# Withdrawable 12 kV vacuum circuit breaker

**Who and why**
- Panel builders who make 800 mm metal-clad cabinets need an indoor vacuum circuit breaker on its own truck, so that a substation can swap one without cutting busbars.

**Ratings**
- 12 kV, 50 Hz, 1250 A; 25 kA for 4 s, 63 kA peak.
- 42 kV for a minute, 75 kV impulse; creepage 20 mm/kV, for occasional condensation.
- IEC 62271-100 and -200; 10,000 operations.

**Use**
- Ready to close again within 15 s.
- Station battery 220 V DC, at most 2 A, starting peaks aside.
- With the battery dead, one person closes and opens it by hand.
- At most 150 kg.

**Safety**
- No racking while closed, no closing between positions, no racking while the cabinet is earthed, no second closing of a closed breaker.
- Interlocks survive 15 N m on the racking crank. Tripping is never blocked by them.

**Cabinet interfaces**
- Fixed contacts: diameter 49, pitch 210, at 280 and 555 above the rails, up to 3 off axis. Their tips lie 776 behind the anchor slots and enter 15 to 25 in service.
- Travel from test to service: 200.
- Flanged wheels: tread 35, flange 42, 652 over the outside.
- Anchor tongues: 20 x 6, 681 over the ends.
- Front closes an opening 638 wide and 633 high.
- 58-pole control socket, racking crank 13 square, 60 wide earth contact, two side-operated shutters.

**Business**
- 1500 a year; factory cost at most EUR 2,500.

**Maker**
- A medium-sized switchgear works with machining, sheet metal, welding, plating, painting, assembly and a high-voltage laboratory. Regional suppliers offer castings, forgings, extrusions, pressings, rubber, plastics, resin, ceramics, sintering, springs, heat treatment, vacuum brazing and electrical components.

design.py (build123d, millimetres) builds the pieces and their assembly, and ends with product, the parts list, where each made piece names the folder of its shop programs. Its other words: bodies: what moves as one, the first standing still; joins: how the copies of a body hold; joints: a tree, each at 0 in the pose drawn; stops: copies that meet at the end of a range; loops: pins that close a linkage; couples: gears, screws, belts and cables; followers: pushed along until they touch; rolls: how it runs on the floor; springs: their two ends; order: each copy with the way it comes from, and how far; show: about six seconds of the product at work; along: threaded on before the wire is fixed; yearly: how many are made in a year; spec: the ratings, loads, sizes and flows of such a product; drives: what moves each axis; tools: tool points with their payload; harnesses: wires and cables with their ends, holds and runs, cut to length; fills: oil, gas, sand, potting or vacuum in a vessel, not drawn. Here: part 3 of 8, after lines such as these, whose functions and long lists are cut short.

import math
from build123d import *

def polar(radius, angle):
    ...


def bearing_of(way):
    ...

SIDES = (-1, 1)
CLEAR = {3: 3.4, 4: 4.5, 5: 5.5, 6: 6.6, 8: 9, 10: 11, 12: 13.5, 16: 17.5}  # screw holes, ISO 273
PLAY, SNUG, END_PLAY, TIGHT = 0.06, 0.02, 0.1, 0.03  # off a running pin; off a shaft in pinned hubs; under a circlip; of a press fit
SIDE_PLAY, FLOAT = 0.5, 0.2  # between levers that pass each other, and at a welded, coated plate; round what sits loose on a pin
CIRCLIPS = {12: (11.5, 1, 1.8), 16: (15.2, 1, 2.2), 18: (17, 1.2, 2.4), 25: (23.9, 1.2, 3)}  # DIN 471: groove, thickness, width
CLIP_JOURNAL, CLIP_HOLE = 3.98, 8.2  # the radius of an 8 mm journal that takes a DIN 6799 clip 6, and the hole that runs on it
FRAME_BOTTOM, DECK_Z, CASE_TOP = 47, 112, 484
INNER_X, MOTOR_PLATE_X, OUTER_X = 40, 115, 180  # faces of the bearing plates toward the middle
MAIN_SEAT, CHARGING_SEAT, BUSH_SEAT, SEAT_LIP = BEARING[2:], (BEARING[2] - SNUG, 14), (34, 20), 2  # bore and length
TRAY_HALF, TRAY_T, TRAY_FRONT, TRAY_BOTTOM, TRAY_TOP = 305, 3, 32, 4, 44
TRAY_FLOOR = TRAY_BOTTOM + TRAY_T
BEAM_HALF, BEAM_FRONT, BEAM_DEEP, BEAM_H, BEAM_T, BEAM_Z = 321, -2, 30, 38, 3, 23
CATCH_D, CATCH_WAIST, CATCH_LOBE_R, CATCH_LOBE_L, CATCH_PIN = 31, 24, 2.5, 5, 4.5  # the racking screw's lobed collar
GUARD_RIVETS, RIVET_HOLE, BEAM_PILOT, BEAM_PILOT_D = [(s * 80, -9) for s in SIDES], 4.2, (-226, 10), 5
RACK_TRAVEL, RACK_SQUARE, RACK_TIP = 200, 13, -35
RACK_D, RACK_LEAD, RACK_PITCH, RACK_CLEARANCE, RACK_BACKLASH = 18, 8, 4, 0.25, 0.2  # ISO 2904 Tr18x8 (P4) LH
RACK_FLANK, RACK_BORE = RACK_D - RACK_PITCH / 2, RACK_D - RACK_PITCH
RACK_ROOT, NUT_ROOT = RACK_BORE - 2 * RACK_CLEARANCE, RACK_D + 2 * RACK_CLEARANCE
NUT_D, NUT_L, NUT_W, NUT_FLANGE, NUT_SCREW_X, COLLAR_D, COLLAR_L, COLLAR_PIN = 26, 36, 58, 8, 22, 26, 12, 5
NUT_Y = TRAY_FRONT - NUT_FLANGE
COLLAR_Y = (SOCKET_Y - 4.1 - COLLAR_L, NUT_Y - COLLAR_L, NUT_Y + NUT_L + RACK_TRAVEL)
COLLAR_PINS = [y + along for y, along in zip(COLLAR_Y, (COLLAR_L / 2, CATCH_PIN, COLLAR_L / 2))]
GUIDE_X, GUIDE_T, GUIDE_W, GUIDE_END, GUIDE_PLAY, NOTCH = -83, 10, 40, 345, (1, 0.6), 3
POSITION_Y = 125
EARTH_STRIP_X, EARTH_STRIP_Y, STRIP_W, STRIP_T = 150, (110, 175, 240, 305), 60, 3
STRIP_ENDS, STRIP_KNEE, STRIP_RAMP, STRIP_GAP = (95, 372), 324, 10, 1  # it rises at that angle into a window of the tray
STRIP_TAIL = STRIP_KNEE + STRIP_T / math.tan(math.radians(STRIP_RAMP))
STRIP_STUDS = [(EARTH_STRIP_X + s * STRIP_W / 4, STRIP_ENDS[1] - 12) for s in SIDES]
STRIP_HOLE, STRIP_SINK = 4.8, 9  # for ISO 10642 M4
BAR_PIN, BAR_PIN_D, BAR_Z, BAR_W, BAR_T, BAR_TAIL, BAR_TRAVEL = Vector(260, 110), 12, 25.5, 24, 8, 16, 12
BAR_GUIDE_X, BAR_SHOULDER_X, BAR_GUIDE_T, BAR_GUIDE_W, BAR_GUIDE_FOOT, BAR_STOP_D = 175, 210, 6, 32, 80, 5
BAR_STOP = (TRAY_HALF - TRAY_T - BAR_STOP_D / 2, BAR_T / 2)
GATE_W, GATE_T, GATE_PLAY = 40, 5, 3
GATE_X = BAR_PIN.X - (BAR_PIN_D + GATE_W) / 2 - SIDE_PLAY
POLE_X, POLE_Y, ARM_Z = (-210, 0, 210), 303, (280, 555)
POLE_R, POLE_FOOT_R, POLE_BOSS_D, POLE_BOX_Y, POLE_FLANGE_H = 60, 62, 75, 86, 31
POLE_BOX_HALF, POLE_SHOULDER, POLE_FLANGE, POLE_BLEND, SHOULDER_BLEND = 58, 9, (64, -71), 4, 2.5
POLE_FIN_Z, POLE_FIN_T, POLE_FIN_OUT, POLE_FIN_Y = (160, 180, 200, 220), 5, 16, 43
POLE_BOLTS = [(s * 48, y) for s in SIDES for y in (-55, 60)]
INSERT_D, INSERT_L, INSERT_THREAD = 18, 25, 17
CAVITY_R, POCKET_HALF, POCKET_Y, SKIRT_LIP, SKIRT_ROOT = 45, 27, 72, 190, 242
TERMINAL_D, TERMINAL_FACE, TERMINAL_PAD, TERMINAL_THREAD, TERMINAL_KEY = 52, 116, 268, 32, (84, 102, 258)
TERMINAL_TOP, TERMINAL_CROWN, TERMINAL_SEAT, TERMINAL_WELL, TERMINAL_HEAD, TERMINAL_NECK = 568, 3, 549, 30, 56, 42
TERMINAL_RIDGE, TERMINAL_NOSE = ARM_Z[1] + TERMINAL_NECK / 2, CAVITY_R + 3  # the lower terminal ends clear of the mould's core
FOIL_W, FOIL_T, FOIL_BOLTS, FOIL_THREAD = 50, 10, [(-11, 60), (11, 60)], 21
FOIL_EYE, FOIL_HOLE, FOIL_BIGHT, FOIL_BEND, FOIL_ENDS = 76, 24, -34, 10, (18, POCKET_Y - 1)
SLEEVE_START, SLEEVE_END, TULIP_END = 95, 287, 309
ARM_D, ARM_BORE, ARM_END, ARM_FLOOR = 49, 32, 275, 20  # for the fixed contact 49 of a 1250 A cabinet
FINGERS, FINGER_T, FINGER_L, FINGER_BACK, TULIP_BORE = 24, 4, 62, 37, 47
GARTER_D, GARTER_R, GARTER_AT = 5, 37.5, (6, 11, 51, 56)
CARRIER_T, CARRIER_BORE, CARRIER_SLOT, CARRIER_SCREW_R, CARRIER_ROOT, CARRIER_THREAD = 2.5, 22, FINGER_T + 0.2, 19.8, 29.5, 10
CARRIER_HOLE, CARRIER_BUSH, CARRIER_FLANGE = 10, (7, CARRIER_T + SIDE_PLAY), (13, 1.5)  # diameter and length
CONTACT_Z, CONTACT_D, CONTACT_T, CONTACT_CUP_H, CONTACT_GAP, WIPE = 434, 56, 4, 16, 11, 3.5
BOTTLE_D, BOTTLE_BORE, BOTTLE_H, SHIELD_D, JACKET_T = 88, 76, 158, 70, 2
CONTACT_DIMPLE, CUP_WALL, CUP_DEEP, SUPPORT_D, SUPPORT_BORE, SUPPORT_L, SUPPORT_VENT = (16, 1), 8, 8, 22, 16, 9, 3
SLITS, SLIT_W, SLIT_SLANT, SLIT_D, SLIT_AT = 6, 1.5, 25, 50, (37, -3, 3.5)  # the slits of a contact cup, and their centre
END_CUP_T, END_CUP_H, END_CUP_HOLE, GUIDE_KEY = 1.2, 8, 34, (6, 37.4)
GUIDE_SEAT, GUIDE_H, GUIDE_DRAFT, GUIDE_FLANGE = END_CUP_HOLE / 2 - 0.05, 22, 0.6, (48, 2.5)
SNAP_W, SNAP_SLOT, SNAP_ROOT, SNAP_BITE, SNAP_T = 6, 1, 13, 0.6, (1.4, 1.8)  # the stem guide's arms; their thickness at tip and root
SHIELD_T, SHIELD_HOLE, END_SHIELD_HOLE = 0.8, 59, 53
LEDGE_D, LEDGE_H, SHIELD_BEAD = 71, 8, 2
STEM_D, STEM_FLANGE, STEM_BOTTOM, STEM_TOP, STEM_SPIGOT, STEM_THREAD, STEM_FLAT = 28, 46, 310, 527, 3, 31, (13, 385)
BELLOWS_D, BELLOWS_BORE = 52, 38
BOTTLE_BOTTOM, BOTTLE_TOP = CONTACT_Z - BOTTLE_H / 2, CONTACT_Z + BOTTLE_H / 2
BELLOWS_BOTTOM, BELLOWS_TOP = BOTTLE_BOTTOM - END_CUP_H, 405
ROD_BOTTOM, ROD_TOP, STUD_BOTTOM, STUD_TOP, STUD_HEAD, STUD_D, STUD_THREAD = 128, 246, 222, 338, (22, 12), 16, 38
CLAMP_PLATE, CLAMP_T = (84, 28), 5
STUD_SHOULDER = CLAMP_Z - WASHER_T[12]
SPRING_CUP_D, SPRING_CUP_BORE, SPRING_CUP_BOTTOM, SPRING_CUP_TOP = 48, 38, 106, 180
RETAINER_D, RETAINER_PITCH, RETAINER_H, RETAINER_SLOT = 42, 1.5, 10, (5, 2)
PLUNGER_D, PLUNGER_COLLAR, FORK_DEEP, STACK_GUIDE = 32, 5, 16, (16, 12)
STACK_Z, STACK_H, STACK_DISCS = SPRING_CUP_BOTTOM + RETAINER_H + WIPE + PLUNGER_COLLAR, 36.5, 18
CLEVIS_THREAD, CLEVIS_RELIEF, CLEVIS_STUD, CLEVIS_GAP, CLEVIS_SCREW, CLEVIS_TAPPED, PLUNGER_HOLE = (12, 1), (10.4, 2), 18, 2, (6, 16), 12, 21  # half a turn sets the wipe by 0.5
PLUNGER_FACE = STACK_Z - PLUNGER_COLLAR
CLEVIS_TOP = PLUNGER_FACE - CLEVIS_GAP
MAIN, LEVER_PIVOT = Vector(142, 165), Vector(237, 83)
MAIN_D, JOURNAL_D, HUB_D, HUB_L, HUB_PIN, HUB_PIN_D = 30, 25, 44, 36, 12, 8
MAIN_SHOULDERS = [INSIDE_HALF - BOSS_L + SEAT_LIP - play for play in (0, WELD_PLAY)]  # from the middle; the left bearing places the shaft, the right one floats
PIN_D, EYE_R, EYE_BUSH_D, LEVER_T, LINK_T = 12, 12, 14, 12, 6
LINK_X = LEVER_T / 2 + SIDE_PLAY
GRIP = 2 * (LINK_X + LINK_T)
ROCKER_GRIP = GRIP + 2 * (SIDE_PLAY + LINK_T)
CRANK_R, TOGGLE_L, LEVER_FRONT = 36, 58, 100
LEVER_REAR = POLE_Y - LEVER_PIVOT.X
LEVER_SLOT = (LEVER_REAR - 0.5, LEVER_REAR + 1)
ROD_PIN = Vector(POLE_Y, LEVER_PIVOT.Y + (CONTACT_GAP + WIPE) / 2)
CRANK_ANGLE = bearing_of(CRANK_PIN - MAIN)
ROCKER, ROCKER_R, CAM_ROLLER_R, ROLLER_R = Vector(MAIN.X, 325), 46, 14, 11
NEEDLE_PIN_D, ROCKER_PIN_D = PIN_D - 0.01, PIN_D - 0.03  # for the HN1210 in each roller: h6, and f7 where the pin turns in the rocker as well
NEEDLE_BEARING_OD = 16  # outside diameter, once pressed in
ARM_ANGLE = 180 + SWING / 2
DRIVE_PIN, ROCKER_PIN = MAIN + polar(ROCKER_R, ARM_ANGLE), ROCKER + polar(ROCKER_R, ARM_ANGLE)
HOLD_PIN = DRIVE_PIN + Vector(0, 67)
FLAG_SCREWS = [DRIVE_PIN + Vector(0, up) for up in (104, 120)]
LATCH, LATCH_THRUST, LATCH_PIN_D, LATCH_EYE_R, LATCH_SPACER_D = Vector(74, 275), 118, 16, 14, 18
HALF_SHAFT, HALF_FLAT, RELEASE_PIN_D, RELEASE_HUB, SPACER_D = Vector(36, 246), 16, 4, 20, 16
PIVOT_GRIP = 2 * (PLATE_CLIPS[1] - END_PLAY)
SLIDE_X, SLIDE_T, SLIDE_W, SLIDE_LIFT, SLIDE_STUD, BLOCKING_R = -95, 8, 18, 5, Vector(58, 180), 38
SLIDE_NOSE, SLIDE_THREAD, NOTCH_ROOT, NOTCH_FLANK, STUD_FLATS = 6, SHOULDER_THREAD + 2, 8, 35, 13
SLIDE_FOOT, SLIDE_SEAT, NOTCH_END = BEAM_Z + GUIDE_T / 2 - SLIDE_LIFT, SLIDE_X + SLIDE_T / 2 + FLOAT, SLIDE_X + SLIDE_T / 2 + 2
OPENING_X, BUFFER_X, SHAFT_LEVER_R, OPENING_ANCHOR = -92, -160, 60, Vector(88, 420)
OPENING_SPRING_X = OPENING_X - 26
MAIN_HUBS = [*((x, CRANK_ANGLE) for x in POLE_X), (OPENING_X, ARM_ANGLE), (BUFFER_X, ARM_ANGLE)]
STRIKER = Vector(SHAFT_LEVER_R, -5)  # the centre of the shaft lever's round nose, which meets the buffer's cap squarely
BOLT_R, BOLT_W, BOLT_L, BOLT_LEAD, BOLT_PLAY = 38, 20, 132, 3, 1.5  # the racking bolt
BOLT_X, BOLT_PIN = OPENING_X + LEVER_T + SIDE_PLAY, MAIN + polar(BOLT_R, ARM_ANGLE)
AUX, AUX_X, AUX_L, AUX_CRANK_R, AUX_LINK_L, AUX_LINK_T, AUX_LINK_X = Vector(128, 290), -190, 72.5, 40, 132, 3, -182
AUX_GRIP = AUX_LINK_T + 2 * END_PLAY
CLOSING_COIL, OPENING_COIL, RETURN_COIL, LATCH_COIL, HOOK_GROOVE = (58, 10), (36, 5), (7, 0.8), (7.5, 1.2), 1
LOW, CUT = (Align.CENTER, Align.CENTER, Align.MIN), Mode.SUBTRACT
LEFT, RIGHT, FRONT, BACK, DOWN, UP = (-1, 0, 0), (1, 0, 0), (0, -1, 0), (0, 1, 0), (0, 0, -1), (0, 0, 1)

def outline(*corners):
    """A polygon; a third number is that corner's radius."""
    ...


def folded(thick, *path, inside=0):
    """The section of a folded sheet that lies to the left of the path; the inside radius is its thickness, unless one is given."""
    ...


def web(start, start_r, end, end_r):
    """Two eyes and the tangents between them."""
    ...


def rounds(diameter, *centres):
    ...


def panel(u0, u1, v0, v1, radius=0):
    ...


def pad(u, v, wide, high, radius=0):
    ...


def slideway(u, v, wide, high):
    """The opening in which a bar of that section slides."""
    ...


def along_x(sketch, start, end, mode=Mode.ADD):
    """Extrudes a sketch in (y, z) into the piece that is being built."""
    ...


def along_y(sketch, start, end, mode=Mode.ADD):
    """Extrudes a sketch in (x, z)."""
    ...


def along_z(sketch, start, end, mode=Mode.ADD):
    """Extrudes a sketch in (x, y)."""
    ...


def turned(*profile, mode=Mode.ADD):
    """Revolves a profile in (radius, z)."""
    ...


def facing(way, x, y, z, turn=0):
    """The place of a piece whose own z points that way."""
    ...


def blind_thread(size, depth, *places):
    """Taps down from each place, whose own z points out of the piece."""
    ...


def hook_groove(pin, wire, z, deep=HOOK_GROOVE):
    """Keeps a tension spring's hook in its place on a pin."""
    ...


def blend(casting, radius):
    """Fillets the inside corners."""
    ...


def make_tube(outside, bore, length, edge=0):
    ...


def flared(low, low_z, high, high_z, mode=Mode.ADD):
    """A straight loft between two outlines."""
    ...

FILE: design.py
def racking_groove(floor, mouth):
    """One left-handed turn of a groove of the racking thread, between those radii; it starts on +x at z = 0."""
    flank, slope = RACK_FLANK / 2, math.copysign(math.tan(math.radians(15)), mouth - floor)
    section = outline(*[(r, s * ((RACK_PITCH + RACK_BACKLASH) / 4 + (r - flank) * slope)) for r, s in ((floor, -1), (mouth, -1), (mouth, 1), (floor, 1))])
    with BuildPart() as groove:
        with BuildLine() as path:
            Helix(RACK_LEAD, RACK_LEAD, flank, lefthand=True)
        sweep(Plane.XZ * section, path.line, is_frenet=True)
    return groove.part


def racking_blank():
    end, journal, root = COLLAR_Y[2] + COLLAR_L + 3, (RACK_D - PLAY) / 2, RACK_ROOT / 2
    with BuildPart() as blank:
        turned((0, RACK_TIP + 2), (2, RACK_TIP), (journal - 1, RACK_TIP), (journal, RACK_TIP + 1), (journal, NUT_Y), (root - 0.25, NUT_Y), (root - 0.25, NUT_Y + RACK_LEAD), (RACK_D / 2, NUT_Y + RACK_LEAD),
               (RACK_D / 2, end - 2.5), (root - 0.25, end), (2, end), (0, end - 2))
    return blank.part


def make_racking_screw():
    """Its z is the product's y. The thread runs from a relief out through the rear end."""
    blank, groove = racking_blank(), racking_groove(RACK_ROOT / 2, RACK_D / 2 + 0.5)
    with BuildPart() as screw:
        add(blank)
        along_z(rounds(RACK_D + 2) - Rot(0, 0, 45) * pad(0, 0, RACK_SQUARE, RACK_SQUARE), RACK_TIP, COLLAR_Y[0] - 1, CUT)
        with Locations(*[(0, 0, z) for z in range(NUT_Y + RACK_PITCH // 2, COLLAR_Y[2] + 2 * COLLAR_L, RACK_LEAD)]):
            with PolarLocations(0, 2):
                add(groove, clean=False, mode=CUT)
        along_x(rounds(COLLAR_PIN, *[(0, y) for y in COLLAR_PINS]), -RACK_D, RACK_D, CUT)
    return screw.part


def make_screw_collar():
    with BuildPart() as collar:
        add(make_tube(COLLAR_D, RACK_D, COLLAR_L, 0.3))
        along_x(rounds(COLLAR_PIN, (0, COLLAR_L / 2)), -COLLAR_D, COLLAR_D, CUT)
    return collar.part


def catch_blank():
    bore, waist, step = RACK_D / 2, CATCH_WAIST / 2, COLLAR_L - CATCH_LOBE_L
    with BuildPart() as blank:
        turned((bore + 0.3, 0), (waist - 0.3, 0), (waist, 0.3), (waist, step), (CATCH_D / 2, step), (CATCH_D / 2, COLLAR_L), (bore + 0.3, COLLAR_L), (bore, COLLAR_L - 0.3), (bore, 0.3))
    return blank.part


def catch_lobes():
    first, second = (web((0, 0), CATCH_WAIST / 2, (s * (CATCH_D / 2 - CATCH_LOBE_R), 0), CATCH_LOBE_R) for s in SIDES)
    return first + second


def make_catch_collar():
    """Its lobes lie level in the test position. They pass the catches up to 50 degrees either way, which is 1.1 mm of the thread's lead."""
    step = COLLAR_L - CATCH_LOBE_L
    with BuildPart() as collar:
        add(catch_blank())
        along_z(rounds(2 * CATCH_D) - rounds(RACK_D + 2), step, COLLAR_L, CUT)
        along_z(catch_lobes() - rounds(RACK_D + 2), step, COLLAR_L)
        along_x(rounds(COLLAR_PIN, (0, CATCH_PIN)), -CATCH_D, CATCH_D, CUT)
    return collar.part


def nut_blank():
    bore = RACK_BORE / 2
    with BuildPart() as blank:
        Box(NUT_W, NUT_D + 2, NUT_FLANGE, align=LOW)
        turned((0, 0), (NUT_D / 2, 0), (NUT_D / 2, NUT_L - 1), (NUT_D / 2 - 1, NUT_L), (0, NUT_L))
        turned((0, 0), (bore + 2.5, 0), (bore, 2.5), (bore, NUT_L - 2.5), (bore + 2.5, NUT_L), (0, NUT_L), mode=CUT)
    return blank.part


def make_racking_nut():
    """Its flange pushes on the tray's front wall."""
    blank, groove = nut_blank(), racking_groove(NUT_ROOT / 2, RACK_BORE / 2 - 0.5)
    with BuildPart() as nut:
        add(blank)
        along_z(rounds(6, (-NUT_SCREW_X, 0), (NUT_SCREW_X, 0)), 0, NUT_FLANGE, CUT)  # M6
        with Locations(*[(0, 0, z) for z in range(-RACK_LEAD, NUT_L, RACK_LEAD)]):
            with PolarLocations(0, 2):
                add(groove, clean=False, mode=CUT)
    return nut.part


def interlock_notch(y):
    """The section (y, z) of a notch in the guide bar, drawn on above it."""
    flank = math.radians(NOTCH_FLANK)
    apex = SLIDE_FOOT - BEAM_Z - NOTCH_ROOT * (1 / math.cos(flank) - 1)
    return outline((y, apex, NOTCH_ROOT), *[(y + s * 14, apex + 14 * math.tan(flank)) for s in SIDES[::-1]])


def make_guide_bar():
    """Keeps the beam square to the tray. Its edges hold the position switches in, but for one notch each at the test and the service position."""
    half = GUIDE_W / 2
    with BuildPart() as bar:
        along_z(outline((-half, BEAM_FRONT + BEAM_T), (half, BEAM_FRONT + BEAM_T), (half, GUIDE_END, 5), (-half, GUIDE_END, 5)), -GUIDE_T / 2, GUIDE_T / 2)
        for s, y in zip(SIDES, (POSITION_Y, POSITION_Y + RACK_TRAVEL)):
            along_z(outline((s * half, y - 9), (s * (half - NOTCH), y - 2), (s * (half - NOTCH), y + 2), (s * half, y + 9)), -GUIDE_T, GUIDE_T, CUT)
        for y in (SLIDE_STUD.X, SLIDE_STUD.X + RACK_TRAVEL):  # the interlock slide drops in here
            along_x(interlock_notch(y), -half, NOTCH_END - GUIDE_X, CUT)
        for y in (BOLT_PIN.X, BOLT_PIN.X + RACK_TRAVEL):  # and the racking bolt here
            along_z(pad(BOLT_X - GUIDE_X, y, LEVER_T + 2 * BOLT_PLAY, BOLT_W + 2 * BOLT_LEAD, 1), -GUIDE_T, GUIDE_T, CUT)
        along_z(pad(GUARD_RIVETS[0][0] - GUIDE_X, BEAM_FRONT + BEAM_T, GUIDE_T, GUIDE_T, 2), -GUIDE_T, GUIDE_T, CUT)  # leaves the beam's hole open
    return bar.part


def make_earthing_gate():
    """Stands still with the crossbeam; only in the test position does its notch lie before the earthing bar's pin."""
    half, end = GATE_W / 2, BAR_PIN.Y + RACK_TRAVEL + BAR_PIN_D
    with BuildPart() as gate:
        along_z(Pos(GATE_X, 0) * outline((-half, BEAM_FRONT + 3 * BEAM_T), (half, BEAM_FRONT + 3 * BEAM_T), (half, end, 3), (-half, end, 3)), 0, GATE_T)
        along_z(web(BAR_PIN - Vector(BAR_TRAVEL - SIDE_PLAY, 0), BAR_PIN_D / 2 + SIDE_PLAY, BAR_PIN, BAR_PIN_D / 2 + 2 * SIDE_PLAY), 0, GATE_T, CUT)
    return gate.part


def make_earthing_bar():
    """The cabinet's earthing switch can close only by pushing it in, and then it holds the truck against the crank's 4.6 kN. y = 0 is its middle."""
    half = BAR_W / 2
    side = [(BAR_GUIDE_X - BAR_GUIDE_T - 2, -BAR_TAIL / 2, 1), (BAR_SHOULDER_X, -BAR_TAIL / 2), (BAR_SHOULDER_X, -half), (TRAY_HALF + BAR_TRAVEL + 3, -half, 3)]
    with BuildPart() as bar:
        along_z(outline(*side, *[(x, -y, *corner) for x, y, *corner in side[::-1]]), 0, BAR_T)
        along_z(rounds(BAR_PIN_D, (BAR_PIN.X, 0)), 0, BAR_T, CUT)
        along_y(rounds(BAR_STOP_D, BAR_STOP), -half, half, CUT)
    return bar.part


def make_bar_guide():  # welded on the tray's floor
    foot, head, top = BAR_GUIDE_FOOT / 2, BAR_GUIDE_W / 2, TRAY_TOP - TRAY_T
    with BuildPart() as guide:
        along_z(outline((-foot, TRAY_FLOOR), (foot, TRAY_FLOOR), (foot, TRAY_FLOOR + 8, 3), (head, top, 3), (-head, top, 3), (-foot, TRAY_FLOOR + 8, 3)), 0, BAR_GUIDE_T)
        along_z(slideway(0, BAR_Z + BAR_T / 2, BAR_TAIL, BAR_T), 0, BAR_GUIDE_T, CUT)
    return guide.part


def make_earth_strip():
    """Its ramp runs onto the cabinet's earthing contact; its tail lies flush with the tray's floor, where both links are bolted on it."""
    (start, end), low, half = STRIP_ENDS, TRAY_BOTTOM - STRIP_T, STRIP_W / 2
    with BuildPart() as strip:
        along_x(folded(STRIP_T, (start, low), (STRIP_KNEE, low), (STRIP_TAIL, TRAY_BOTTOM), (end, TRAY_BOTTOM)), EARTH_STRIP_X - half, EARTH_STRIP_X + half)
        along_z(rounds(8, *STRIP_STUDS), TRAY_BOTTOM, TRAY_FLOOR, CUT)
        with Locations(*[facing(DOWN, EARTH_STRIP_X, y, low) for y in EARTH_STRIP_Y]):
            CounterSinkHole(STRIP_HOLE / 2, STRIP_SINK / 2, counter_sink_angle=90)
    return strip.part


# ---------------------------------------------------------------- vacuum interrupter
# The pieces of a pole stand about its axis; some, such as the stems and terminals, are drawn at their height in the product.


def make_envelope(stock=0):
    """Its ends are ground and metallised; the ledge carries the vapour shield."""
    half, bore, ledge, land = BOTTLE_H / 2 + stock, BOTTLE_BORE / 2, LEDGE_D / 2, LEDGE_H / 2
    root = land + bore - ledge
    with BuildPart() as envelope:
        turned((bore, -half), (BOTTLE_D / 2, -half), (BOTTLE_D / 2, half), (bore, half), (bore, root), (ledge, land), (ledge, -land), (bore, -root))
        chamfer(envelope.edges().filter_by_position(Axis.Z, half - 1, half) + envelope.edges().filter_by_position(Axis.Z, -half, 1 - half), 0.4 + stock)
    return envelope.part


# The drawn shells before they are pierced: their thickness, inside radius, and the path (radius, z) that the sheet lies left of.
END_CUP = END_CUP_T, 2.5, [(0, END_CUP_H), (32.5, END_CUP_H), (37.5, 0), (BOTTLE_D / 2, 0)]
END_SHIELD = SHIELD_T, 2, [(0, 0), (33, 0), (33, 20)]
VAPOUR_SHIELD = SHIELD_T, 4, [(SHIELD_D / 2, -45), (SHIELD_D / 2, 46), (0, 46)]
BELLOWS_SHIELD = SHIELD_T, 2, [(0, 0), (28, 0), (28, -24)]


def drawn_shell(thick, inside, path):
    revolve(Plane.XZ * folded(thick, *path, inside=inside), Axis.Z)


def make_end_cup():
    """The notches key the stem guide; at the fixed end the stem's flange covers them."""
    with BuildPart() as cup:
        drawn_shell(*END_CUP)
        along_z(rounds(END_CUP_HOLE) + pad(0, 0, *GUIDE_KEY, 0.6), 0, 2 * END_CUP_H, CUT)
    return cup.part


def make_end_shield():
    """Takes the field off the brazed edge of the ceramic."""
    with BuildPart() as shield:
        drawn_shell(*END_SHIELD)
        Hole(END_SHIELD_HOLE / 2)
    return shield.part


def shield_blank():
    with BuildPart() as blank:
        drawn_shell(*VAPOUR_SHIELD)
        Hole(SHIELD_HOLE / 2)
    return blank.part


def make_vapour_shield():
    """Two beads are rolled out over the flanks of the ceramic's ledge; between them it has room to grow in the furnace."""
    (radius, rim), flank = VAPOUR_SHIELD[2][0], (LEDGE_H + SHIELD_D - LEDGE_D) / 2
    bead = [(radius, flank), (radius + SHIELD_BEAD, flank + SHIELD_BEAD), (radius + SHIELD_BEAD, flank + 2 * SHIELD_BEAD), (radius, flank + 3 * SHIELD_BEAD)]
    with BuildPart() as shield:
        add(shield_blank())
        split(bisect_by=Plane.XY.offset(2 * LEDGE_H))
        drawn_shell(SHIELD_T, SHIELD_T, [(radius, rim + 3.5), *[(r, -z) for r, z in bead[::-1]], *bead, (radius, 2 * LEDGE_H)])
    return shield.part


def make_bellows_shield():
    with BuildPart() as shield:
        drawn_shell(*BELLOWS_SHIELD)
        Hole(STEM_D / 2)
    return shield.part


def make_bellows():
    """Brazed tight at both cuffs: below to the end cup, above to the shield on the stem's collar. Folds and cuffs are."""
    return make_tube(BELLOWS_D, BELLOWS_BORE, BELLOWS_TOP - BELLOWS_BOTTOM)


def make_contact_disc():
    """z = 0 is the face that makes contact."""
    with BuildPart() as disc:
        turned((0, 0), (CONTACT_D / 2, 0, 1.5), (CONTACT_D / 2, CONTACT_T), (0, CONTACT_T))
        Hole(CONTACT_DIMPLE[0] / 2, CONTACT_DIMPLE[1])
    return disc.part


def cup_blank():
    radius, high, room = CONTACT_D / 2, CONTACT_CUP_H, CONTACT_D / 2 - CUP_WALL
    with BuildPart() as cup:
        turned((room, 0), (radius, 0), (radius, high, 3), (STEM_D / 2, high), (STEM_D / 2, high - STEM_SPIGOT), (0, high - STEM_SPIGOT),
               (0, SUPPORT_L), (SUPPORT_D / 2, SUPPORT_L), (SUPPORT_D / 2, CUP_DEEP), (room, CUP_DEEP))
    return cup.part


def make_contact_cup():
    """Its slanted slits lead the current round, for the axial field that keeps the arc diffuse."""
    with BuildPart() as cup:
        add(cup_blank())
        with PolarLocations(0, SLITS):
            with Locations(SLIT_AT):
                Cylinder(SLIT_D / 2, SLIT_W, rotation=(SLIT_SLANT, 0, 0), mode=CUT)
    return cup.part


def make_contact_support():
    """Carries the contact force past the slit wall, and next to no current; the furnace pumps it out by the cross hole."""
    with BuildPart() as support:
        add(make_tube(SUPPORT_D - PLAY, SUPPORT_BORE, SUPPORT_L))
        cross_hole(SUPPORT_VENT, SUPPORT_L / 2)
    return support.part


def make_fixed_stem():
    low, cup, radius, neck = CONTACT_Z + CONTACT_T + CONTACT_CUP_H - STEM_SPIGOT, BOTTLE_TOP + END_CUP_H + END_CUP_T, (STEM_D - PLAY) / 2, (END_CUP_HOLE - PLAY) / 2
    with BuildPart() as stem:
        turned((0, low), (radius - 0.5, low), (radius, low + 0.5), (radius, cup - 7), (neck, cup - 4), (neck, cup), (STEM_FLANGE / 2, cup), (STEM_FLANGE / 2, STEM_TOP), (0, STEM_TOP))
        blind_thread(12, STEM_THREAD, Pos(0, 0, STEM_TOP))
    return stem.part


def make_moving_stem():
    top, collar, radius, (flat, flat_end) = CONTACT_Z - CONTACT_T - CONTACT_CUP_H + STEM_SPIGOT, BELLOWS_TOP + SHIELD_T, (STEM_D - PLAY) / 2, STEM_FLAT
    with BuildPart() as stem:
        turned((0, STEM_BOTTOM), (radius - 0.5, STEM_BOTTOM), (radius, STEM_BOTTOM + 1), (radius, collar), (17, collar), (17, top - STEM_SPIGOT), (radius, top - STEM_SPIGOT), (radius, top - 0.5), (radius - 0.5, top), (0, top))
        blind_thread(12, STEM_THREAD, facing(DOWN, 0, 0, STEM_BOTTOM))
        along_z(panel(flat, STEM_D, -STEM_D, STEM_D), STEM_BOTTOM, flat_end, CUT)  # the flat keeps the bellows from twisting
    return stem.part


def snap_face(z):
    """The point (radius, z) on the slanted outside of the stem guide's snap arms."""
    tip, root = END_CUP_HOLE / 2 + SNAP_BITE, GUIDE_SEAT - GUIDE_DRAFT * SNAP_ROOT / GUIDE_H
    return root + (tip - root) * (SNAP_ROOT - z) / (SNAP_ROOT - END_CUP_T - END_PLAY), z


def snap_quarters(profile, low_w, high_w):
    """Four diagonal slices of a ring, that wide under the guide's flange and at the arms' root."""
    low, high = (Rot(0, 0, 45) * (pad(0, 0, wide, GUIDE_FLANGE[0]) + pad(0, 0, GUIDE_FLANGE[0], wide)) for wide in (low_w, high_w))
    with BuildPart() as cross:
        flared(low, -GUIDE_FLANGE[1], high, SNAP_ROOT)
        turned(*profile, mode=Mode.INTERSECT)
    return cross.part


def snap_windows():
    low, wide = -GUIDE_FLANGE[1], SNAP_W + 2 * SNAP_SLOT
    return snap_quarters([(0, low), snap_face(low), snap_face(SNAP_ROOT), (0, SNAP_ROOT)], wide + GUIDE_DRAFT, wide)


def make_stem_guide():
    """Four arms snap over the end cup's edge and hold its flange against the cup, with two keys in the cup's notches."""
    (key_w, key_l), rim, flange, tip, root = GUIDE_KEY, GUIDE_FLANGE[0] / 2, GUIDE_FLANGE[1], snap_face(END_CUP_T + END_PLAY), snap_face(SNAP_ROOT)
    windows, arms = snap_windows(), snap_quarters([(tip[0] - SNAP_T[0], tip[1]), tip, root, (root[0] - SNAP_T[1], root[1])], SNAP_W - GUIDE_DRAFT, SNAP_W)

    def bore(play):
        return rounds(STEM_D + 2 * play) - panel(STEM_FLAT[0] + play, STEM_D, -STEM_D, STEM_D)

    with BuildPart() as guide:
        turned((0, -flange), (rim, -flange), (rim - 0.1, 0), (GUIDE_SEAT, 0), (GUIDE_SEAT - GUIDE_DRAFT, GUIDE_H), (0, GUIDE_H))
        flared(pad(0, 0, key_w - 0.1, key_l - 0.2, 0.8), -1, pad(0, 0, key_w - 0.3, key_l - 0.4, 0.8), flange)
        flared(bore(0.1), -flange, bore(0.32), GUIDE_H, CUT)
        add(windows, mode=CUT)
        add(arms)
    return guide.part


def make_jacket():
    """Silicone between the ceramic and the epoxy."""
    return make_tube(BOTTLE_D + 2 * JACKET_T, BOTTLE_D, BOTTLE_H + 2 * END_CUP_T)


# ---------------------------------------------------------------- embedded pole


def upper_terminal_body(stock=0):
    """As forged, parted on x = 0, with that stock on its two contact faces."""
    foot, face, radius = STEM_TOP - stock, TERMINAL_FACE + stock, TERMINAL_D / 2
    with BuildPart() as terminal:
        turned((0, foot), (TERMINAL_HEAD / 2, foot), (TERMINAL_HEAD / 2, TERMINAL_TOP - 1, 6), (0, TERMINAL_TOP + TERMINAL_CROWN))
        revolve(Pos(0, 0, ARM_Z[1]) * outline((0, 14), (TERMINAL_NECK / 2, 17, 6), (TERMINAL_NECK / 2, SLEEVE_START - 8, 6), (radius, SLEEVE_START, 4), (radius, face), (0, face)), Axis((0, 0, ARM_Z[1]), BACK))
        blend(terminal, 2.5)
    return terminal.part


def make_upper_terminal():
    with BuildPart() as terminal:
        add(upper_terminal_body())
        along_z(rounds(CLEAR[12]), STEM_TOP, TERMINAL_SEAT, CUT)
        along_z(rounds(TERMINAL_WELL), TERMINAL_SEAT, TERMINAL_RIDGE, CUT)
        blind_thread(16, TERMINAL_THREAD, facing(BACK, 0, TERMINAL_FACE, ARM_Z[1]))
    return terminal.part


def make_cup_plug():  # DIN 443; keeps the resin off the terminal bolt
    radius = (TERMINAL_WELL + 0.08) / 2
    with BuildPart() as plug:
        drawn_shell(1, 0.5, [(radius, -5), (radius, 0), (0, 0)])
    return plug.part


def lower_terminal_body():
    """The cross slot keys it in the resin, against the arm bolt's torque."""
    (key_start, key_end, key_z), nose = TERMINAL_KEY, TERMINAL_NOSE
    with BuildPart() as terminal:
        revolve(Pos(0, 0, ARM_Z[0]) * outline((0, nose), (TERMINAL_D / 2, nose, 3), (TERMINAL_D / 2, TERMINAL_FACE, 0.8), (0, TERMINAL_FACE)), Axis((0, 0, ARM_Z[0]), BACK))
        along_x(panel(key_start, key_end, 0, key_z), -TERMINAL_D, TERMINAL_D, CUT)
    return terminal.part


def make_lower_terminal():
    with BuildPart() as terminal:
        add(lower_terminal_body())
        along_x(panel(0, POCKET_Y, 0, TERMINAL_PAD), -TERMINAL_D, TERMINAL_D, CUT)
        blind_thread(8, FOIL_THREAD, *[facing(DOWN, *at, TERMINAL_PAD) for at in FOIL_BOLTS])
        blind_thread(16, TERMINAL_THREAD, facing(BACK, 0, TERMINAL_FACE, ARM_Z[0]))
    return terminal.part


def insert_body():
    """Knurled, with a groove for the resin."""
    radius = INSERT_D / 2
    with BuildPart() as insert:
        turned((0, 0), (radius, 0), (radius, 11), (radius - 1.5, 11), (radius - 1.5, 15), (radius, 15), (radius, INSERT_L, 3), (0, INSERT_L))
    return insert.part

def make_pole_insert():
    with BuildPart() as insert:
        add(insert_body())
        blind_thread(10, INSERT_THREAD, facing(DOWN, 0, 0, 0))
    return insert.part


def keyhole(grown):
    """The plan of the room inside a pole, round the rod and under the lower terminal, that much wider all round."""
    return rounds(2 * (CAVITY_R + grown)) + panel(-POCKET_HALF - grown, POCKET_HALF + grown, 0, POCKET_Y + grown, 3 + grown)


def bottle_body():
    """The interrupter in its jacket, as the resin meets it."""
    low, jacket = BOTTLE_BOTTOM - END_CUP_T, BOTTLE_D / 2 + JACKET_T
    with BuildPart() as bottle:
        drawn_shell(END_CUP_T, END_CUP[1], [(r, BOTTLE_TOP + z) for r, z in END_CUP[2]])
        turned((0, BOTTLE_TOP), *[(r, BOTTLE_TOP + z + END_CUP_T / 2) for r, z in END_CUP[2][::-1]])
        along_z(rounds(2 * jacket), low, BOTTLE_TOP + END_CUP_T)
        along_z(rounds(STEM_FLANGE), BOTTLE_TOP, STEM_TOP)
    return bottle.part


def pole_inlays():
    """All that is cast in; the first two are live."""
    with BuildPart() as upper:
        add([bottle_body(), upper_terminal_body()])
        along_z(rounds(TERMINAL_WELL), TERMINAL_TOP, TERMINAL_RIDGE, CUT)
    return [upper.part, lower_terminal_body(), *[Pos(*at, DECK_Z) * insert_body() for at in POLE_BOLTS]]


def make_pole_body():
    lower, upper = ARM_Z
    flange, boss, box, face, inlays = DECK_Z + POLE_FLANGE_H, POLE_BOSS_D / 2, POLE_BOX_HALF, TERMINAL_FACE - 1, pole_inlays()
    with BuildPart() as shed:
        along_z(outline((-box, POLE_FIN_Y), (box, POLE_FIN_Y), *[(-s * (box + POLE_FIN_OUT / 2), POLE_BOX_Y + POLE_FIN_OUT, 36) for s in SIDES]), -POLE_FIN_T / 2, POLE_FIN_T / 2)
        fillet([e for e in shed.edges().filter_by(Plane.XY) if e.center().Y > POLE_FIN_Y + 1], 2)
    with BuildPart() as case:  # round the lower terminal
        along_z(outline((-box, 0), (box, 0), (box, POLE_BOX_Y, 30), (-box, POLE_BOX_Y, 30)), flange, lower - 3)
        fillet([e for e in case.edges().group_by(Axis.Z)[-1] if e.center().Y > 1], POLE_SHOULDER)
    with BuildPart() as foot:
        along_z(panel(-POLE_FLANGE[0], *POLE_FLANGE, POLE_BOX_Y + 2, 14), DECK_Z, flange)
        fillet(foot.edges().group_by(Axis.Z)[-1], 1.5)
    with BuildPart() as body:
        turned((0, flange), (POLE_FOOT_R, flange), (POLE_R, upper + 1, 13), (0, upper + 1))
        revolve(Pos(0, 0, upper) * (Plane.YZ * outline((-40, 0), (-40, 14, 12), (-28, 27, 20), (-2, 42, 14), (SLEEVE_START, boss), (face, boss), (face, 0))), Axis((0, 0, upper), BACK))
        along_y(rounds(POLE_BOSS_D, (0, lower)), 0, face)
        blend(body, POLE_BLEND)
        add(case.part)
        blend(body, SHOULDER_BLEND)
        add([foot.part, *(Pos(0, 0, z) * shed.part for z in POLE_FIN_Z)])
        # the room of the rod; its hanging skirt makes the creepage path from the lower terminal to the deck 252 long
        flared(keyhole(9), DECK_Z, keyhole(8), SKIRT_ROOT, CUT)
        flared(keyhole(3.8), SKIRT_LIP, keyhole(4.5), SKIRT_ROOT)
        flared(keyhole(0.8), SKIRT_LIP, keyhole(0), TERMINAL_PAD, CUT)
        turned((0, TERMINAL_PAD), (CAVITY_R, TERMINAL_PAD), (BOTTLE_D / 2 + 0.2, BOTTLE_BOTTOM), (0, BOTTLE_BOTTOM), mode=CUT)
        add(inlays, mode=CUT)
    return body.part


def make_foil_link():  # copper foils, their ends welded solid
    """It widens round the rod's stud, which passes 4 clear, and keeps 480 mm2 or more all along."""
    (upper_end, lower_end), low, under, bight = FOIL_ENDS, TERMINAL_PAD - FOIL_T, STEM_BOTTOM - FOIL_T, FOIL_BIGHT
    with BuildPart() as link:
        along_x(outline((lower_end, low), (lower_end, TERMINAL_PAD), (bight + FOIL_T, TERMINAL_PAD, FOIL_BEND), (bight + FOIL_T, under, FOIL_BEND), (upper_end, under),
                        (upper_end, STEM_BOTTOM), (bight, STEM_BOTTOM, FOIL_BEND + FOIL_T), (bight, low, FOIL_BEND + FOIL_T)), -FOIL_EYE, FOIL_EYE)
        along_z(rounds(FOIL_EYE) + panel(-FOIL_W / 2, FOIL_W / 2, 0, lower_end), low, STEM_BOTTOM, Mode.INTERSECT)
        along_z(rounds(CLEAR[12]), under, STEM_BOTTOM, CUT)
        along_z(rounds(FOIL_HOLE), low, TERMINAL_PAD, CUT)
        along_z(rounds(CLEAR[8], *FOIL_BOLTS), low, TERMINAL_PAD, CUT)
    return link.part


def make_clamp_plate():
    """Presses the foil on the stem. While the rod is tightened, a slotted tube holds its ends, so that no torque reaches the bellows."""
    with BuildPart() as plate:
        with BuildSketch():
            SlotOverall(*CLAMP_PLATE)
            Circle(CLEAR[12] / 2, mode=CUT)
        extrude(amount=CLAMP_T)
    return plate.part


def make_rod_stud():  # M12; its knurled head is cast in
    """Its shoulder clamps the current joint: the key in the retainer's slot turns the whole rod to 30 N m."""
    head, neck, shank = STUD_HEAD[0] / 2, STUD_BOTTOM + STUD_HEAD[1], STUD_D / 2
    with BuildPart() as stud:
        turned((0, STUD_BOTTOM), (head, STUD_BOTTOM, 3), (head, neck, 0.5), (shank, neck, 1), (shank, STUD_SHOULDER), (6, STUD_SHOULDER, 0.5), (6, STUD_TOP - 1.2), (4.8, STUD_TOP), (0, STUD_TOP))
    return stud.part


def spring_cup_body():
    """Knurled, with a groove for the resin."""
    radius, low, top = SPRING_CUP_D / 2, SPRING_CUP_BOTTOM, SPRING_CUP_TOP
    with BuildPart() as cup:
        turned((0, low), (radius - 0.5, low), (radius, low + 0.5), (radius, top - 15), (radius - 4, top - 15), (radius - 4, top - 9), (radius, top - 9), (radius, top, 6), (0, top))
    return cup.part


def make_spring_cup():
    low, seat, shoulder, thread, bore = SPRING_CUP_BOTTOM, STACK_Z + STACK_H, SPRING_CUP_BOTTOM + RETAINER_H, RETAINER_D / 2, SPRING_CUP_BORE / 2
    with BuildPart() as cup:
        add(spring_cup_body())
        turned((0, low), (thread, low), (thread, shoulder - 3), (thread + 0.25, shoulder - 3), (thread + 0.25, shoulder), (bore, shoulder), (bore, seat), (0, seat), mode=CUT)
        along_z(rounds(STACK_GUIDE[0]), seat, seat + STACK_GUIDE[1], CUT)
    return cup.part


def make_pull_rod():  # 250 of creepage path from the stud to the spring cup
    sheds = [p for z in (199, 214, 229) for p in ((17, z - 4, 2), (38, z - 1.5, 1), (38, z + 1.5, 1), (17, z + 4, 2))]
    with BuildPart() as rod:
        turned((0, ROD_BOTTOM), (30, ROD_BOTTOM, 2), (30, SPRING_CUP_TOP + 5, 6), (17, SPRING_CUP_TOP + 9, 2), *sheds, (17, ROD_TOP, 4), (0, ROD_TOP))
        add([spring_cup_body(), make_rod_stud()], mode=CUT)
    return rod.part


def make_rod_plunger():
    """Presses the disc springs; on opening its collar takes the retainer along."""
    (d, pitch), face, top, rim, guide = CLEVIS_THREAD, PLUNGER_FACE, STACK_Z + STACK_H + 9, SPRING_CUP_BORE / 2 - 0.2, STACK_GUIDE[0] / 2 - 0.1
    with BuildPart() as plunger:
        turned((0, face), (rim, face), (rim, STACK_Z), (guide, STACK_Z), (guide, top - 1), (guide - 1, top), (0, top))
        along_z(rounds(d), face, face + CLEVIS_STUD, CUT)
        along_z(rounds(d - pitch), face, face + PLUNGER_HOLE, CUT)
    return plunger.part


def clevis_blank():
    low, top, shank, stud, screw = ROD_PIN.Y - EYE_R, CLEVIS_TOP + CLEVIS_STUD, PLUNGER_D / 2 - 0.05, CLEVIS_THREAD[0] / 2, CLEVIS_SCREW[0]
    neck, run_out = CLEVIS_RELIEF[0] / 2, CLEVIS_TOP + CLEVIS_RELIEF[1]
    with BuildPart() as blank:
        turned((0, low), (shank - 1, low), (shank, low + 1), (shank, CLEVIS_TOP - 0.5), (shank - 0.5, CLEVIS_TOP), (neck, CLEVIS_TOP), (neck, run_out), (stud, run_out), (stud, top - 0.7), (stud - 0.7, top), (0, top))
        along_z(rounds(screw), low, top, CUT)
        along_z(rounds(CLEAR[screw]), low, top - CLEVIS_TAPPED, CUT)
    return blank.part


def make_rod_clevis():
    """With its pin drawn it is turned to set the wipe; a set screw up its middle then jams the thread."""
    half, pin = PLUNGER_D / 2, ROD_PIN.Y
    with BuildPart() as clevis:
        add(clevis_blank())
        along_y(panel(-LINK_X, LINK_X, pin - EYE_R, pin + FORK_DEEP), -half, half, CUT)
        for s in SIDES:
            along_y(panel(s * GRIP / 2, s * half, pin - EYE_R, pin + EYE_R), -half, half, CUT)
        along_x(rounds(PIN_D, (0, pin)), -half, half, CUT)
    return clevis.part


def make_rod_retainer():  # screwed hard against the cup's shoulder
    with BuildPart() as ring:
        add(make_tube(RETAINER_D, PLUNGER_D, RETAINER_H, 0.5))
        Box(RETAINER_D, *RETAINER_SLOT, align=LOW, mode=CUT)  # for the key
    return ring.part


def make_disc_stack():  # DIN 2093 A 31.5 in series
    pitch, thick = STACK_H / STACK_DISCS, 1.75
    with BuildPart() as stack:
        Cylinder(15.75, STACK_H, align=LOW)
        Hole(8.15)
        for k in range(STACK_DISCS + 1):
            mouth, root = (15.75, 8.6) if k % 2 else (8.15, 15.3)
            turned((root, k * pitch), (mouth, (k - 1) * pitch + thick), (mouth, (k + 1) * pitch - thick), mode=CUT)
    return stack.part


# ---------------------------------------------------------------- contact arms and tulips; z is the distance from the pole's axis


def make_contact_arm():
    radius, floor = ARM_D / 2, TERMINAL_FACE + ARM_FLOOR
    with BuildPart() as arm:
        turned((CLEAR[16] / 2, TERMINAL_FACE), (radius, TERMINAL_FACE, 0.8), (radius, ARM_END, 0.8), (ARM_BORE / 2, ARM_END), (ARM_BORE / 2, floor), (CLEAR[16] / 2, floor))
        blind_thread(4, CARRIER_THREAD, *[Pos(s * CARRIER_SCREW_R, 0, ARM_END) for s in SIDES])
    return arm.part


def make_arm_sleeve():
    """Moulded 2 % under the sizes that it grips."""
    start, end, face, bell, bore, cuff = SLEEVE_START, SLEEVE_END, TERMINAL_FACE, SLEEVE_END - 45, (ARM_D - 1) / 2, (POLE_BOSS_D - 1.5) / 2
    with BuildPart() as sleeve:
        turned((cuff, start), (41, start, 1), (41, start + 26, 4), (30, start + 30, 3), (30, bell - 3, 3), (46, bell + 1, 6), (46, end, 2), (42, end), (42, bell + 4, 2), (bore, bell + 2), (bore, face), (cuff, face))
    return sleeve.part


def finger_corners():
    """x is the radius and y runs along the arm: one heel bears on the arm, the other on the cabinet's contact."""
    waist, arm, free, back, coil = 27.5, ARM_D / 2, TULIP_BORE / 2, FINGER_BACK, GARTER_D / 2
    notch = ARM_END + CARRIER_T / 2 - (TULIP_END - FINGER_L)
    seats = [p for first, second in (GARTER_AT[:2], GARTER_AT[2:]) for p in ((back, first - coil), (GARTER_R - coil, first - coil, 1.9), (GARTER_R - coil, second + coil, 1.9), (back, second + coil))]
    return [(back, 0, 2), *seats, (back, FINGER_L, 2), (waist + 1, FINGER_L, 2), (free, FINGER_L - 8, 4), (free, FINGER_L - 17, 4), (waist, FINGER_L - 23, 2),
            (waist, notch + 1.6), (CARRIER_ROOT, notch + 1.6), (CARRIER_ROOT, notch - 1.6), (waist, notch - 1.6), (waist, 16, 2), (arm, 11, 4), (arm, 5, 4), (waist + 1, 0, 2)]


def make_finger():
    with BuildPart() as finger:
        along_z(outline(*finger_corners()), -FINGER_T / 2, FINGER_T / 2)
    return finger.part


def make_finger_carrier():
    with BuildPart() as carrier:
        with BuildSketch():
            Circle(FINGER_BACK)
            Circle(CARRIER_BORE / 2, mode=CUT)
            with PolarLocations(CARRIER_ROOT + 5, FINGERS):
                Rectangle(10, CARRIER_SLOT, mode=CUT)
            with PolarLocations(CARRIER_SCREW_R, 2):
                Circle(CARRIER_HOLE / 2, mode=CUT)
        extrude(amount=CARRIER_T)
    return carrier.part


def make_carrier_bush():
    """Screwed hard to the arm. The carrier floats 1.5 round it, so that the tulip follows a contact that stands 3 off its axis."""
    (neck, long), (flange, thick), bore = CARRIER_BUSH, CARRIER_FLANGE, CLEAR[4] / 2
    with BuildPart() as bush:
        turned((bore, 0), (neck / 2, 0), (neck / 2, long), (flange / 2, long), (flange / 2, long + thick), (bore, long + thick))
    return bush.part


def make_garter_spring():
    with BuildPart() as spring:
        Torus(GARTER_R, GARTER_D / 2)
    return spring.part


# ---------------------------------------------------------------- main shaft and linkage


def grooved_shaft(diameter, start, end, *clips):
    """Turns a shaft, with a DIN 471 groove for the ring that lies above each z."""
    groove, thick, _ = CIRCLIPS[round(diameter)]
    radius = diameter / 2
    grooves = [p for z in clips for p in ((radius, z - 0.05), (groove / 2, z - 0.05), (groove / 2, z + thick + 0.05), (radius, z + thick + 0.05))]
    turned((0, start), (radius - 0.5, start), (radius, start + 0.5), *grooves, (radius, end - 0.5), (radius - 0.5, end), (0, end))


def cross_hole(diameter, z, angle=0):
    """Drills for a cross pin, square to the arm that points at that angle."""
    extrude(Rot(0, 0, angle) * (Plane.XZ * rounds(diameter, (0, z))), HUB_D / 2 + 0.5, both=True, mode=CUT)


def make_main_shaft(hubs=MAIN_HUBS):
    (groove, thick, _), radius, journal = CIRCLIPS[JOURNAL_D], (MAIN_D - 2 * SNUG) / 2, (JOURNAL_D + 0.01) / 2  # k6 in the 6205

    def half(shoulder):
        ring, end = shoulder + MAIN_SEAT[1], shoulder + MAIN_SEAT[1] + 4
        clip = [(journal, ring - 0.05), (groove / 2, ring - 0.05), (groove / 2, ring + thick + 0.05), (journal, ring + thick + 0.05)]
        return [(radius, shoulder - 1), (radius - 0.5, shoulder), (journal, shoulder, 0.6), *clip, (journal, end - 1), (journal - 0.5, end), (0, end)]

    with BuildPart() as shaft:
        turned(*[(r, -z, *corner) for r, z, *corner in half(MAIN_SHOULDERS[0])[::-1]], *half(MAIN_SHOULDERS[1]))
        for x, angle in hubs:
            cross_hole(HUB_PIN_D, x + HUB_PIN, angle)
    return shaft.part


CRANK_EYES = {"Pole crank": [Vector(CRANK_R, 0)], "Drive crank": [Vector(CRANK_R, 0), polar(ROCKER_R, ARM_ANGLE - CRANK_ANGLE)], "Shaft lever": [Vector(SHAFT_LEVER_R, 0)]}
CRANK_HOLES = {**{name: (EYE_BUSH_D, *eyes) for name, eyes in CRANK_EYES.items()}, "Shaft lever": (PIN_D, Vector(SHAFT_LEVER_R, 0), Vector(BOLT_R, 0))}  # diameter and places


def crank_body(name):
    with BuildPart() as crank:
        Cylinder(HUB_D / 2, HUB_L)
        for eye in CRANK_EYES[name]:
            along_z(web((0, 0), HUB_D / 2 + 1.6, eye, EYE_R), -LEVER_T / 2, LEVER_T / 2)
        if name == "Shaft lever":
            along_z(web((SHAFT_LEVER_R, 0), EYE_R, STRIKER, EYE_R), -LEVER_T / 2, LEVER_T / 2)
        blend(crank, 1.5)
    return crank.part


def make_crank(name):
    with BuildPart() as crank:
        add(crank_body(name))
        along_z(rounds(*CRANK_HOLES[name]), -LEVER_T, LEVER_T, CUT)
        Hole(MAIN_D / 2)
        cross_hole(HUB_PIN_D, HUB_PIN)
    return crank.part


def make_pole_crank():
    return make_crank("Pole crank")


def make_drive_crank():
    return make_crank("Drive crank")


def make_shaft_lever():
    return make_crank("Shaft lever")


def make_link(length, eye, hole, thick):
    with BuildPart() as link:
        along_z(web((0, 0), eye, (length, 0), eye) - rounds(hole, (0, 0), (length, 0)), -thick / 2, thick / 2)
    return link.part


def make_toggle_link():
    return make_link(TOGGLE_L, EYE_R, PIN_D, LINK_T)


def make_switch_link():
    return make_link(AUX_LINK_L, 8, CLIP_HOLE, AUX_LINK_T)


def make_drive_link():
    with BuildPart() as link:
        add(make_link(ROCKER.Y - MAIN.Y, EYE_R, PIN_D, LINK_T))
        along_z(rounds(PIN_D, (HOLD_PIN.Y - DRIVE_PIN.Y, 0)), -LINK_T, LINK_T, CUT)
        along_z(rounds(CLEAR[4], *[(at.Y - DRIVE_PIN.Y, 0) for at in FLAG_SCREWS]), -LINK_T, LINK_T, CUT)
    return link.part


def make_link_spacer():
    return make_tube(7, CLEAR[4], 2 * LINK_X)


def make_pole_lever():
    with BuildPart() as lever:
        along_z(outline((-LEVER_FRONT - EYE_R, -EYE_R + 1, 10), (0, -17, 40), (LEVER_REAR + EYE_R, -EYE_R + 1, 10), (LEVER_REAR + EYE_R, EYE_R - 1, 10), (0, 17, 40), (-LEVER_FRONT - EYE_R, EYE_R - 1, 10)), -LEVER_T / 2, LEVER_T / 2)
        along_z(rounds(EYE_BUSH_D, (0, 0), (-LEVER_FRONT, 0)), -LEVER_T, LEVER_T, CUT)
        along_z(web((LEVER_SLOT[0], 0), PIN_D / 2, (LEVER_SLOT[1], 0), PIN_D / 2), -LEVER_T, LEVER_T, CUT)  # the rod runs straight
    return lever.part


def make_headed_pin(grip, d=PIN_D - PLAY):
    """The groove under its head is the grinding wheel's run-out."""
    under, head = -grip / 2, round(d) / 2 + 2
    with BuildPart() as pin:
        grooved_shaft(d, under - 2, grip / 2 + 3.5, under + 0.05, grip / 2 + END_PLAY)
        turned((0, under - 3), (head - 0.5, under - 3), (head, under - 2.5), (head, under), (0, under))
    return pin.part


def make_link_pin():
    return make_headed_pin(GRIP)


def make_rocker_pin():
    return make_headed_pin(ROCKER_GRIP, ROCKER_PIN_D)


def make_pivot_pin():
    return make_headed_pin(PIVOT_GRIP)


def make_latch_pin():
    return make_headed_pin(PIVOT_GRIP, LATCH_PIN_D - PLAY)


def make_roller_pin():
    return make_headed_pin(GRIP, NEEDLE_PIN_D)


def rocker_body():
    with BuildPart() as rocker:
        along_z(rounds(21), -ROCKER_GRIP / 2, INNER_X - SIDE_PLAY)
        for s in SIDES:
            along_z(web((0, 0), EYE_R, (ROCKER_R, 0), EYE_R), s * (ROCKER_GRIP / 2 - LINK_T), s * ROCKER_GRIP / 2)
        blend(rocker, 1.2)
    return rocker.part


def make_rocker():
    with BuildPart() as rocker:
        add(rocker_body())
        along_z(rounds(PIN_D, (0, 0), (ROCKER_R, 0)), -INNER_X, INNER_X, CUT)
    return rocker.part


def make_cam_roller():
    return make_tube(2 * CAM_ROLLER_R, NEEDLE_BEARING_OD - SNUG, LEVER_T, 0.5)


def make_latch_roller():
    return make_tube(2 * ROLLER_R, NEEDLE_BEARING_OD - SNUG, LEVER_T, 0.5)


def make_spring_post():
    """Pressed into a lever from z = 0, with a circlip behind it; the spring's hook lies in the groove."""
    hook, radius = OPENING_X + LEVER_T / 2 - OPENING_SPRING_X, (PIN_D + TIGHT) / 2
    with BuildPart() as post:
        grooved_shaft(PIN_D - PLAY, -3.5, 2, -1 - END_PLAY)
        turned((0, 0), ((PIN_D - PLAY) / 2, 0), (radius, 0.3), (radius, LEVER_T), (7.5, LEVER_T), (7.5, LEVER_T + 2), (radius, LEVER_T + 2, 1), (radius, hook + 9), (radius - 1, hook + 10), (0, hook + 10))
        hook_groove(PIN_D, OPENING_COIL[1], hook)
    return post.part


def clip_end(z):
    """The end of an 8 mm journal's profile, with the groove of a DIN 6799 clip 6 at z."""
    return (CLIP_JOURNAL, z), (3, z), (3, z + 0.75), (CLIP_JOURNAL, z + 0.75), (CLIP_JOURNAL, z + 2.5), (0, z + 2.5)


def make_switch_post():
    seat, radius = BUFFER_X + LEVER_T / 2 - AUX_LINK_X - AUX_GRIP / 2, (PIN_D + TIGHT) / 2
    with BuildPart() as post:
        turned((0, 0), (radius - 0.5, 0), (radius, 1), (radius, LEVER_T), (8, LEVER_T), (8, seat), (CLIP_JOURNAL, seat), *clip_end(seat + AUX_GRIP))
    return post.part


# ---------------------------------------------------------------- latches and releases


def latch_tail():
    """The length of the holding latch's tail, and the bearing of its edge under the half-shaft."""
    span = HALF_SHAFT - LATCH
    return span.length - 0.5, bearing_of(span) + math.degrees(math.asin(PIN_D / 2 / span.length))
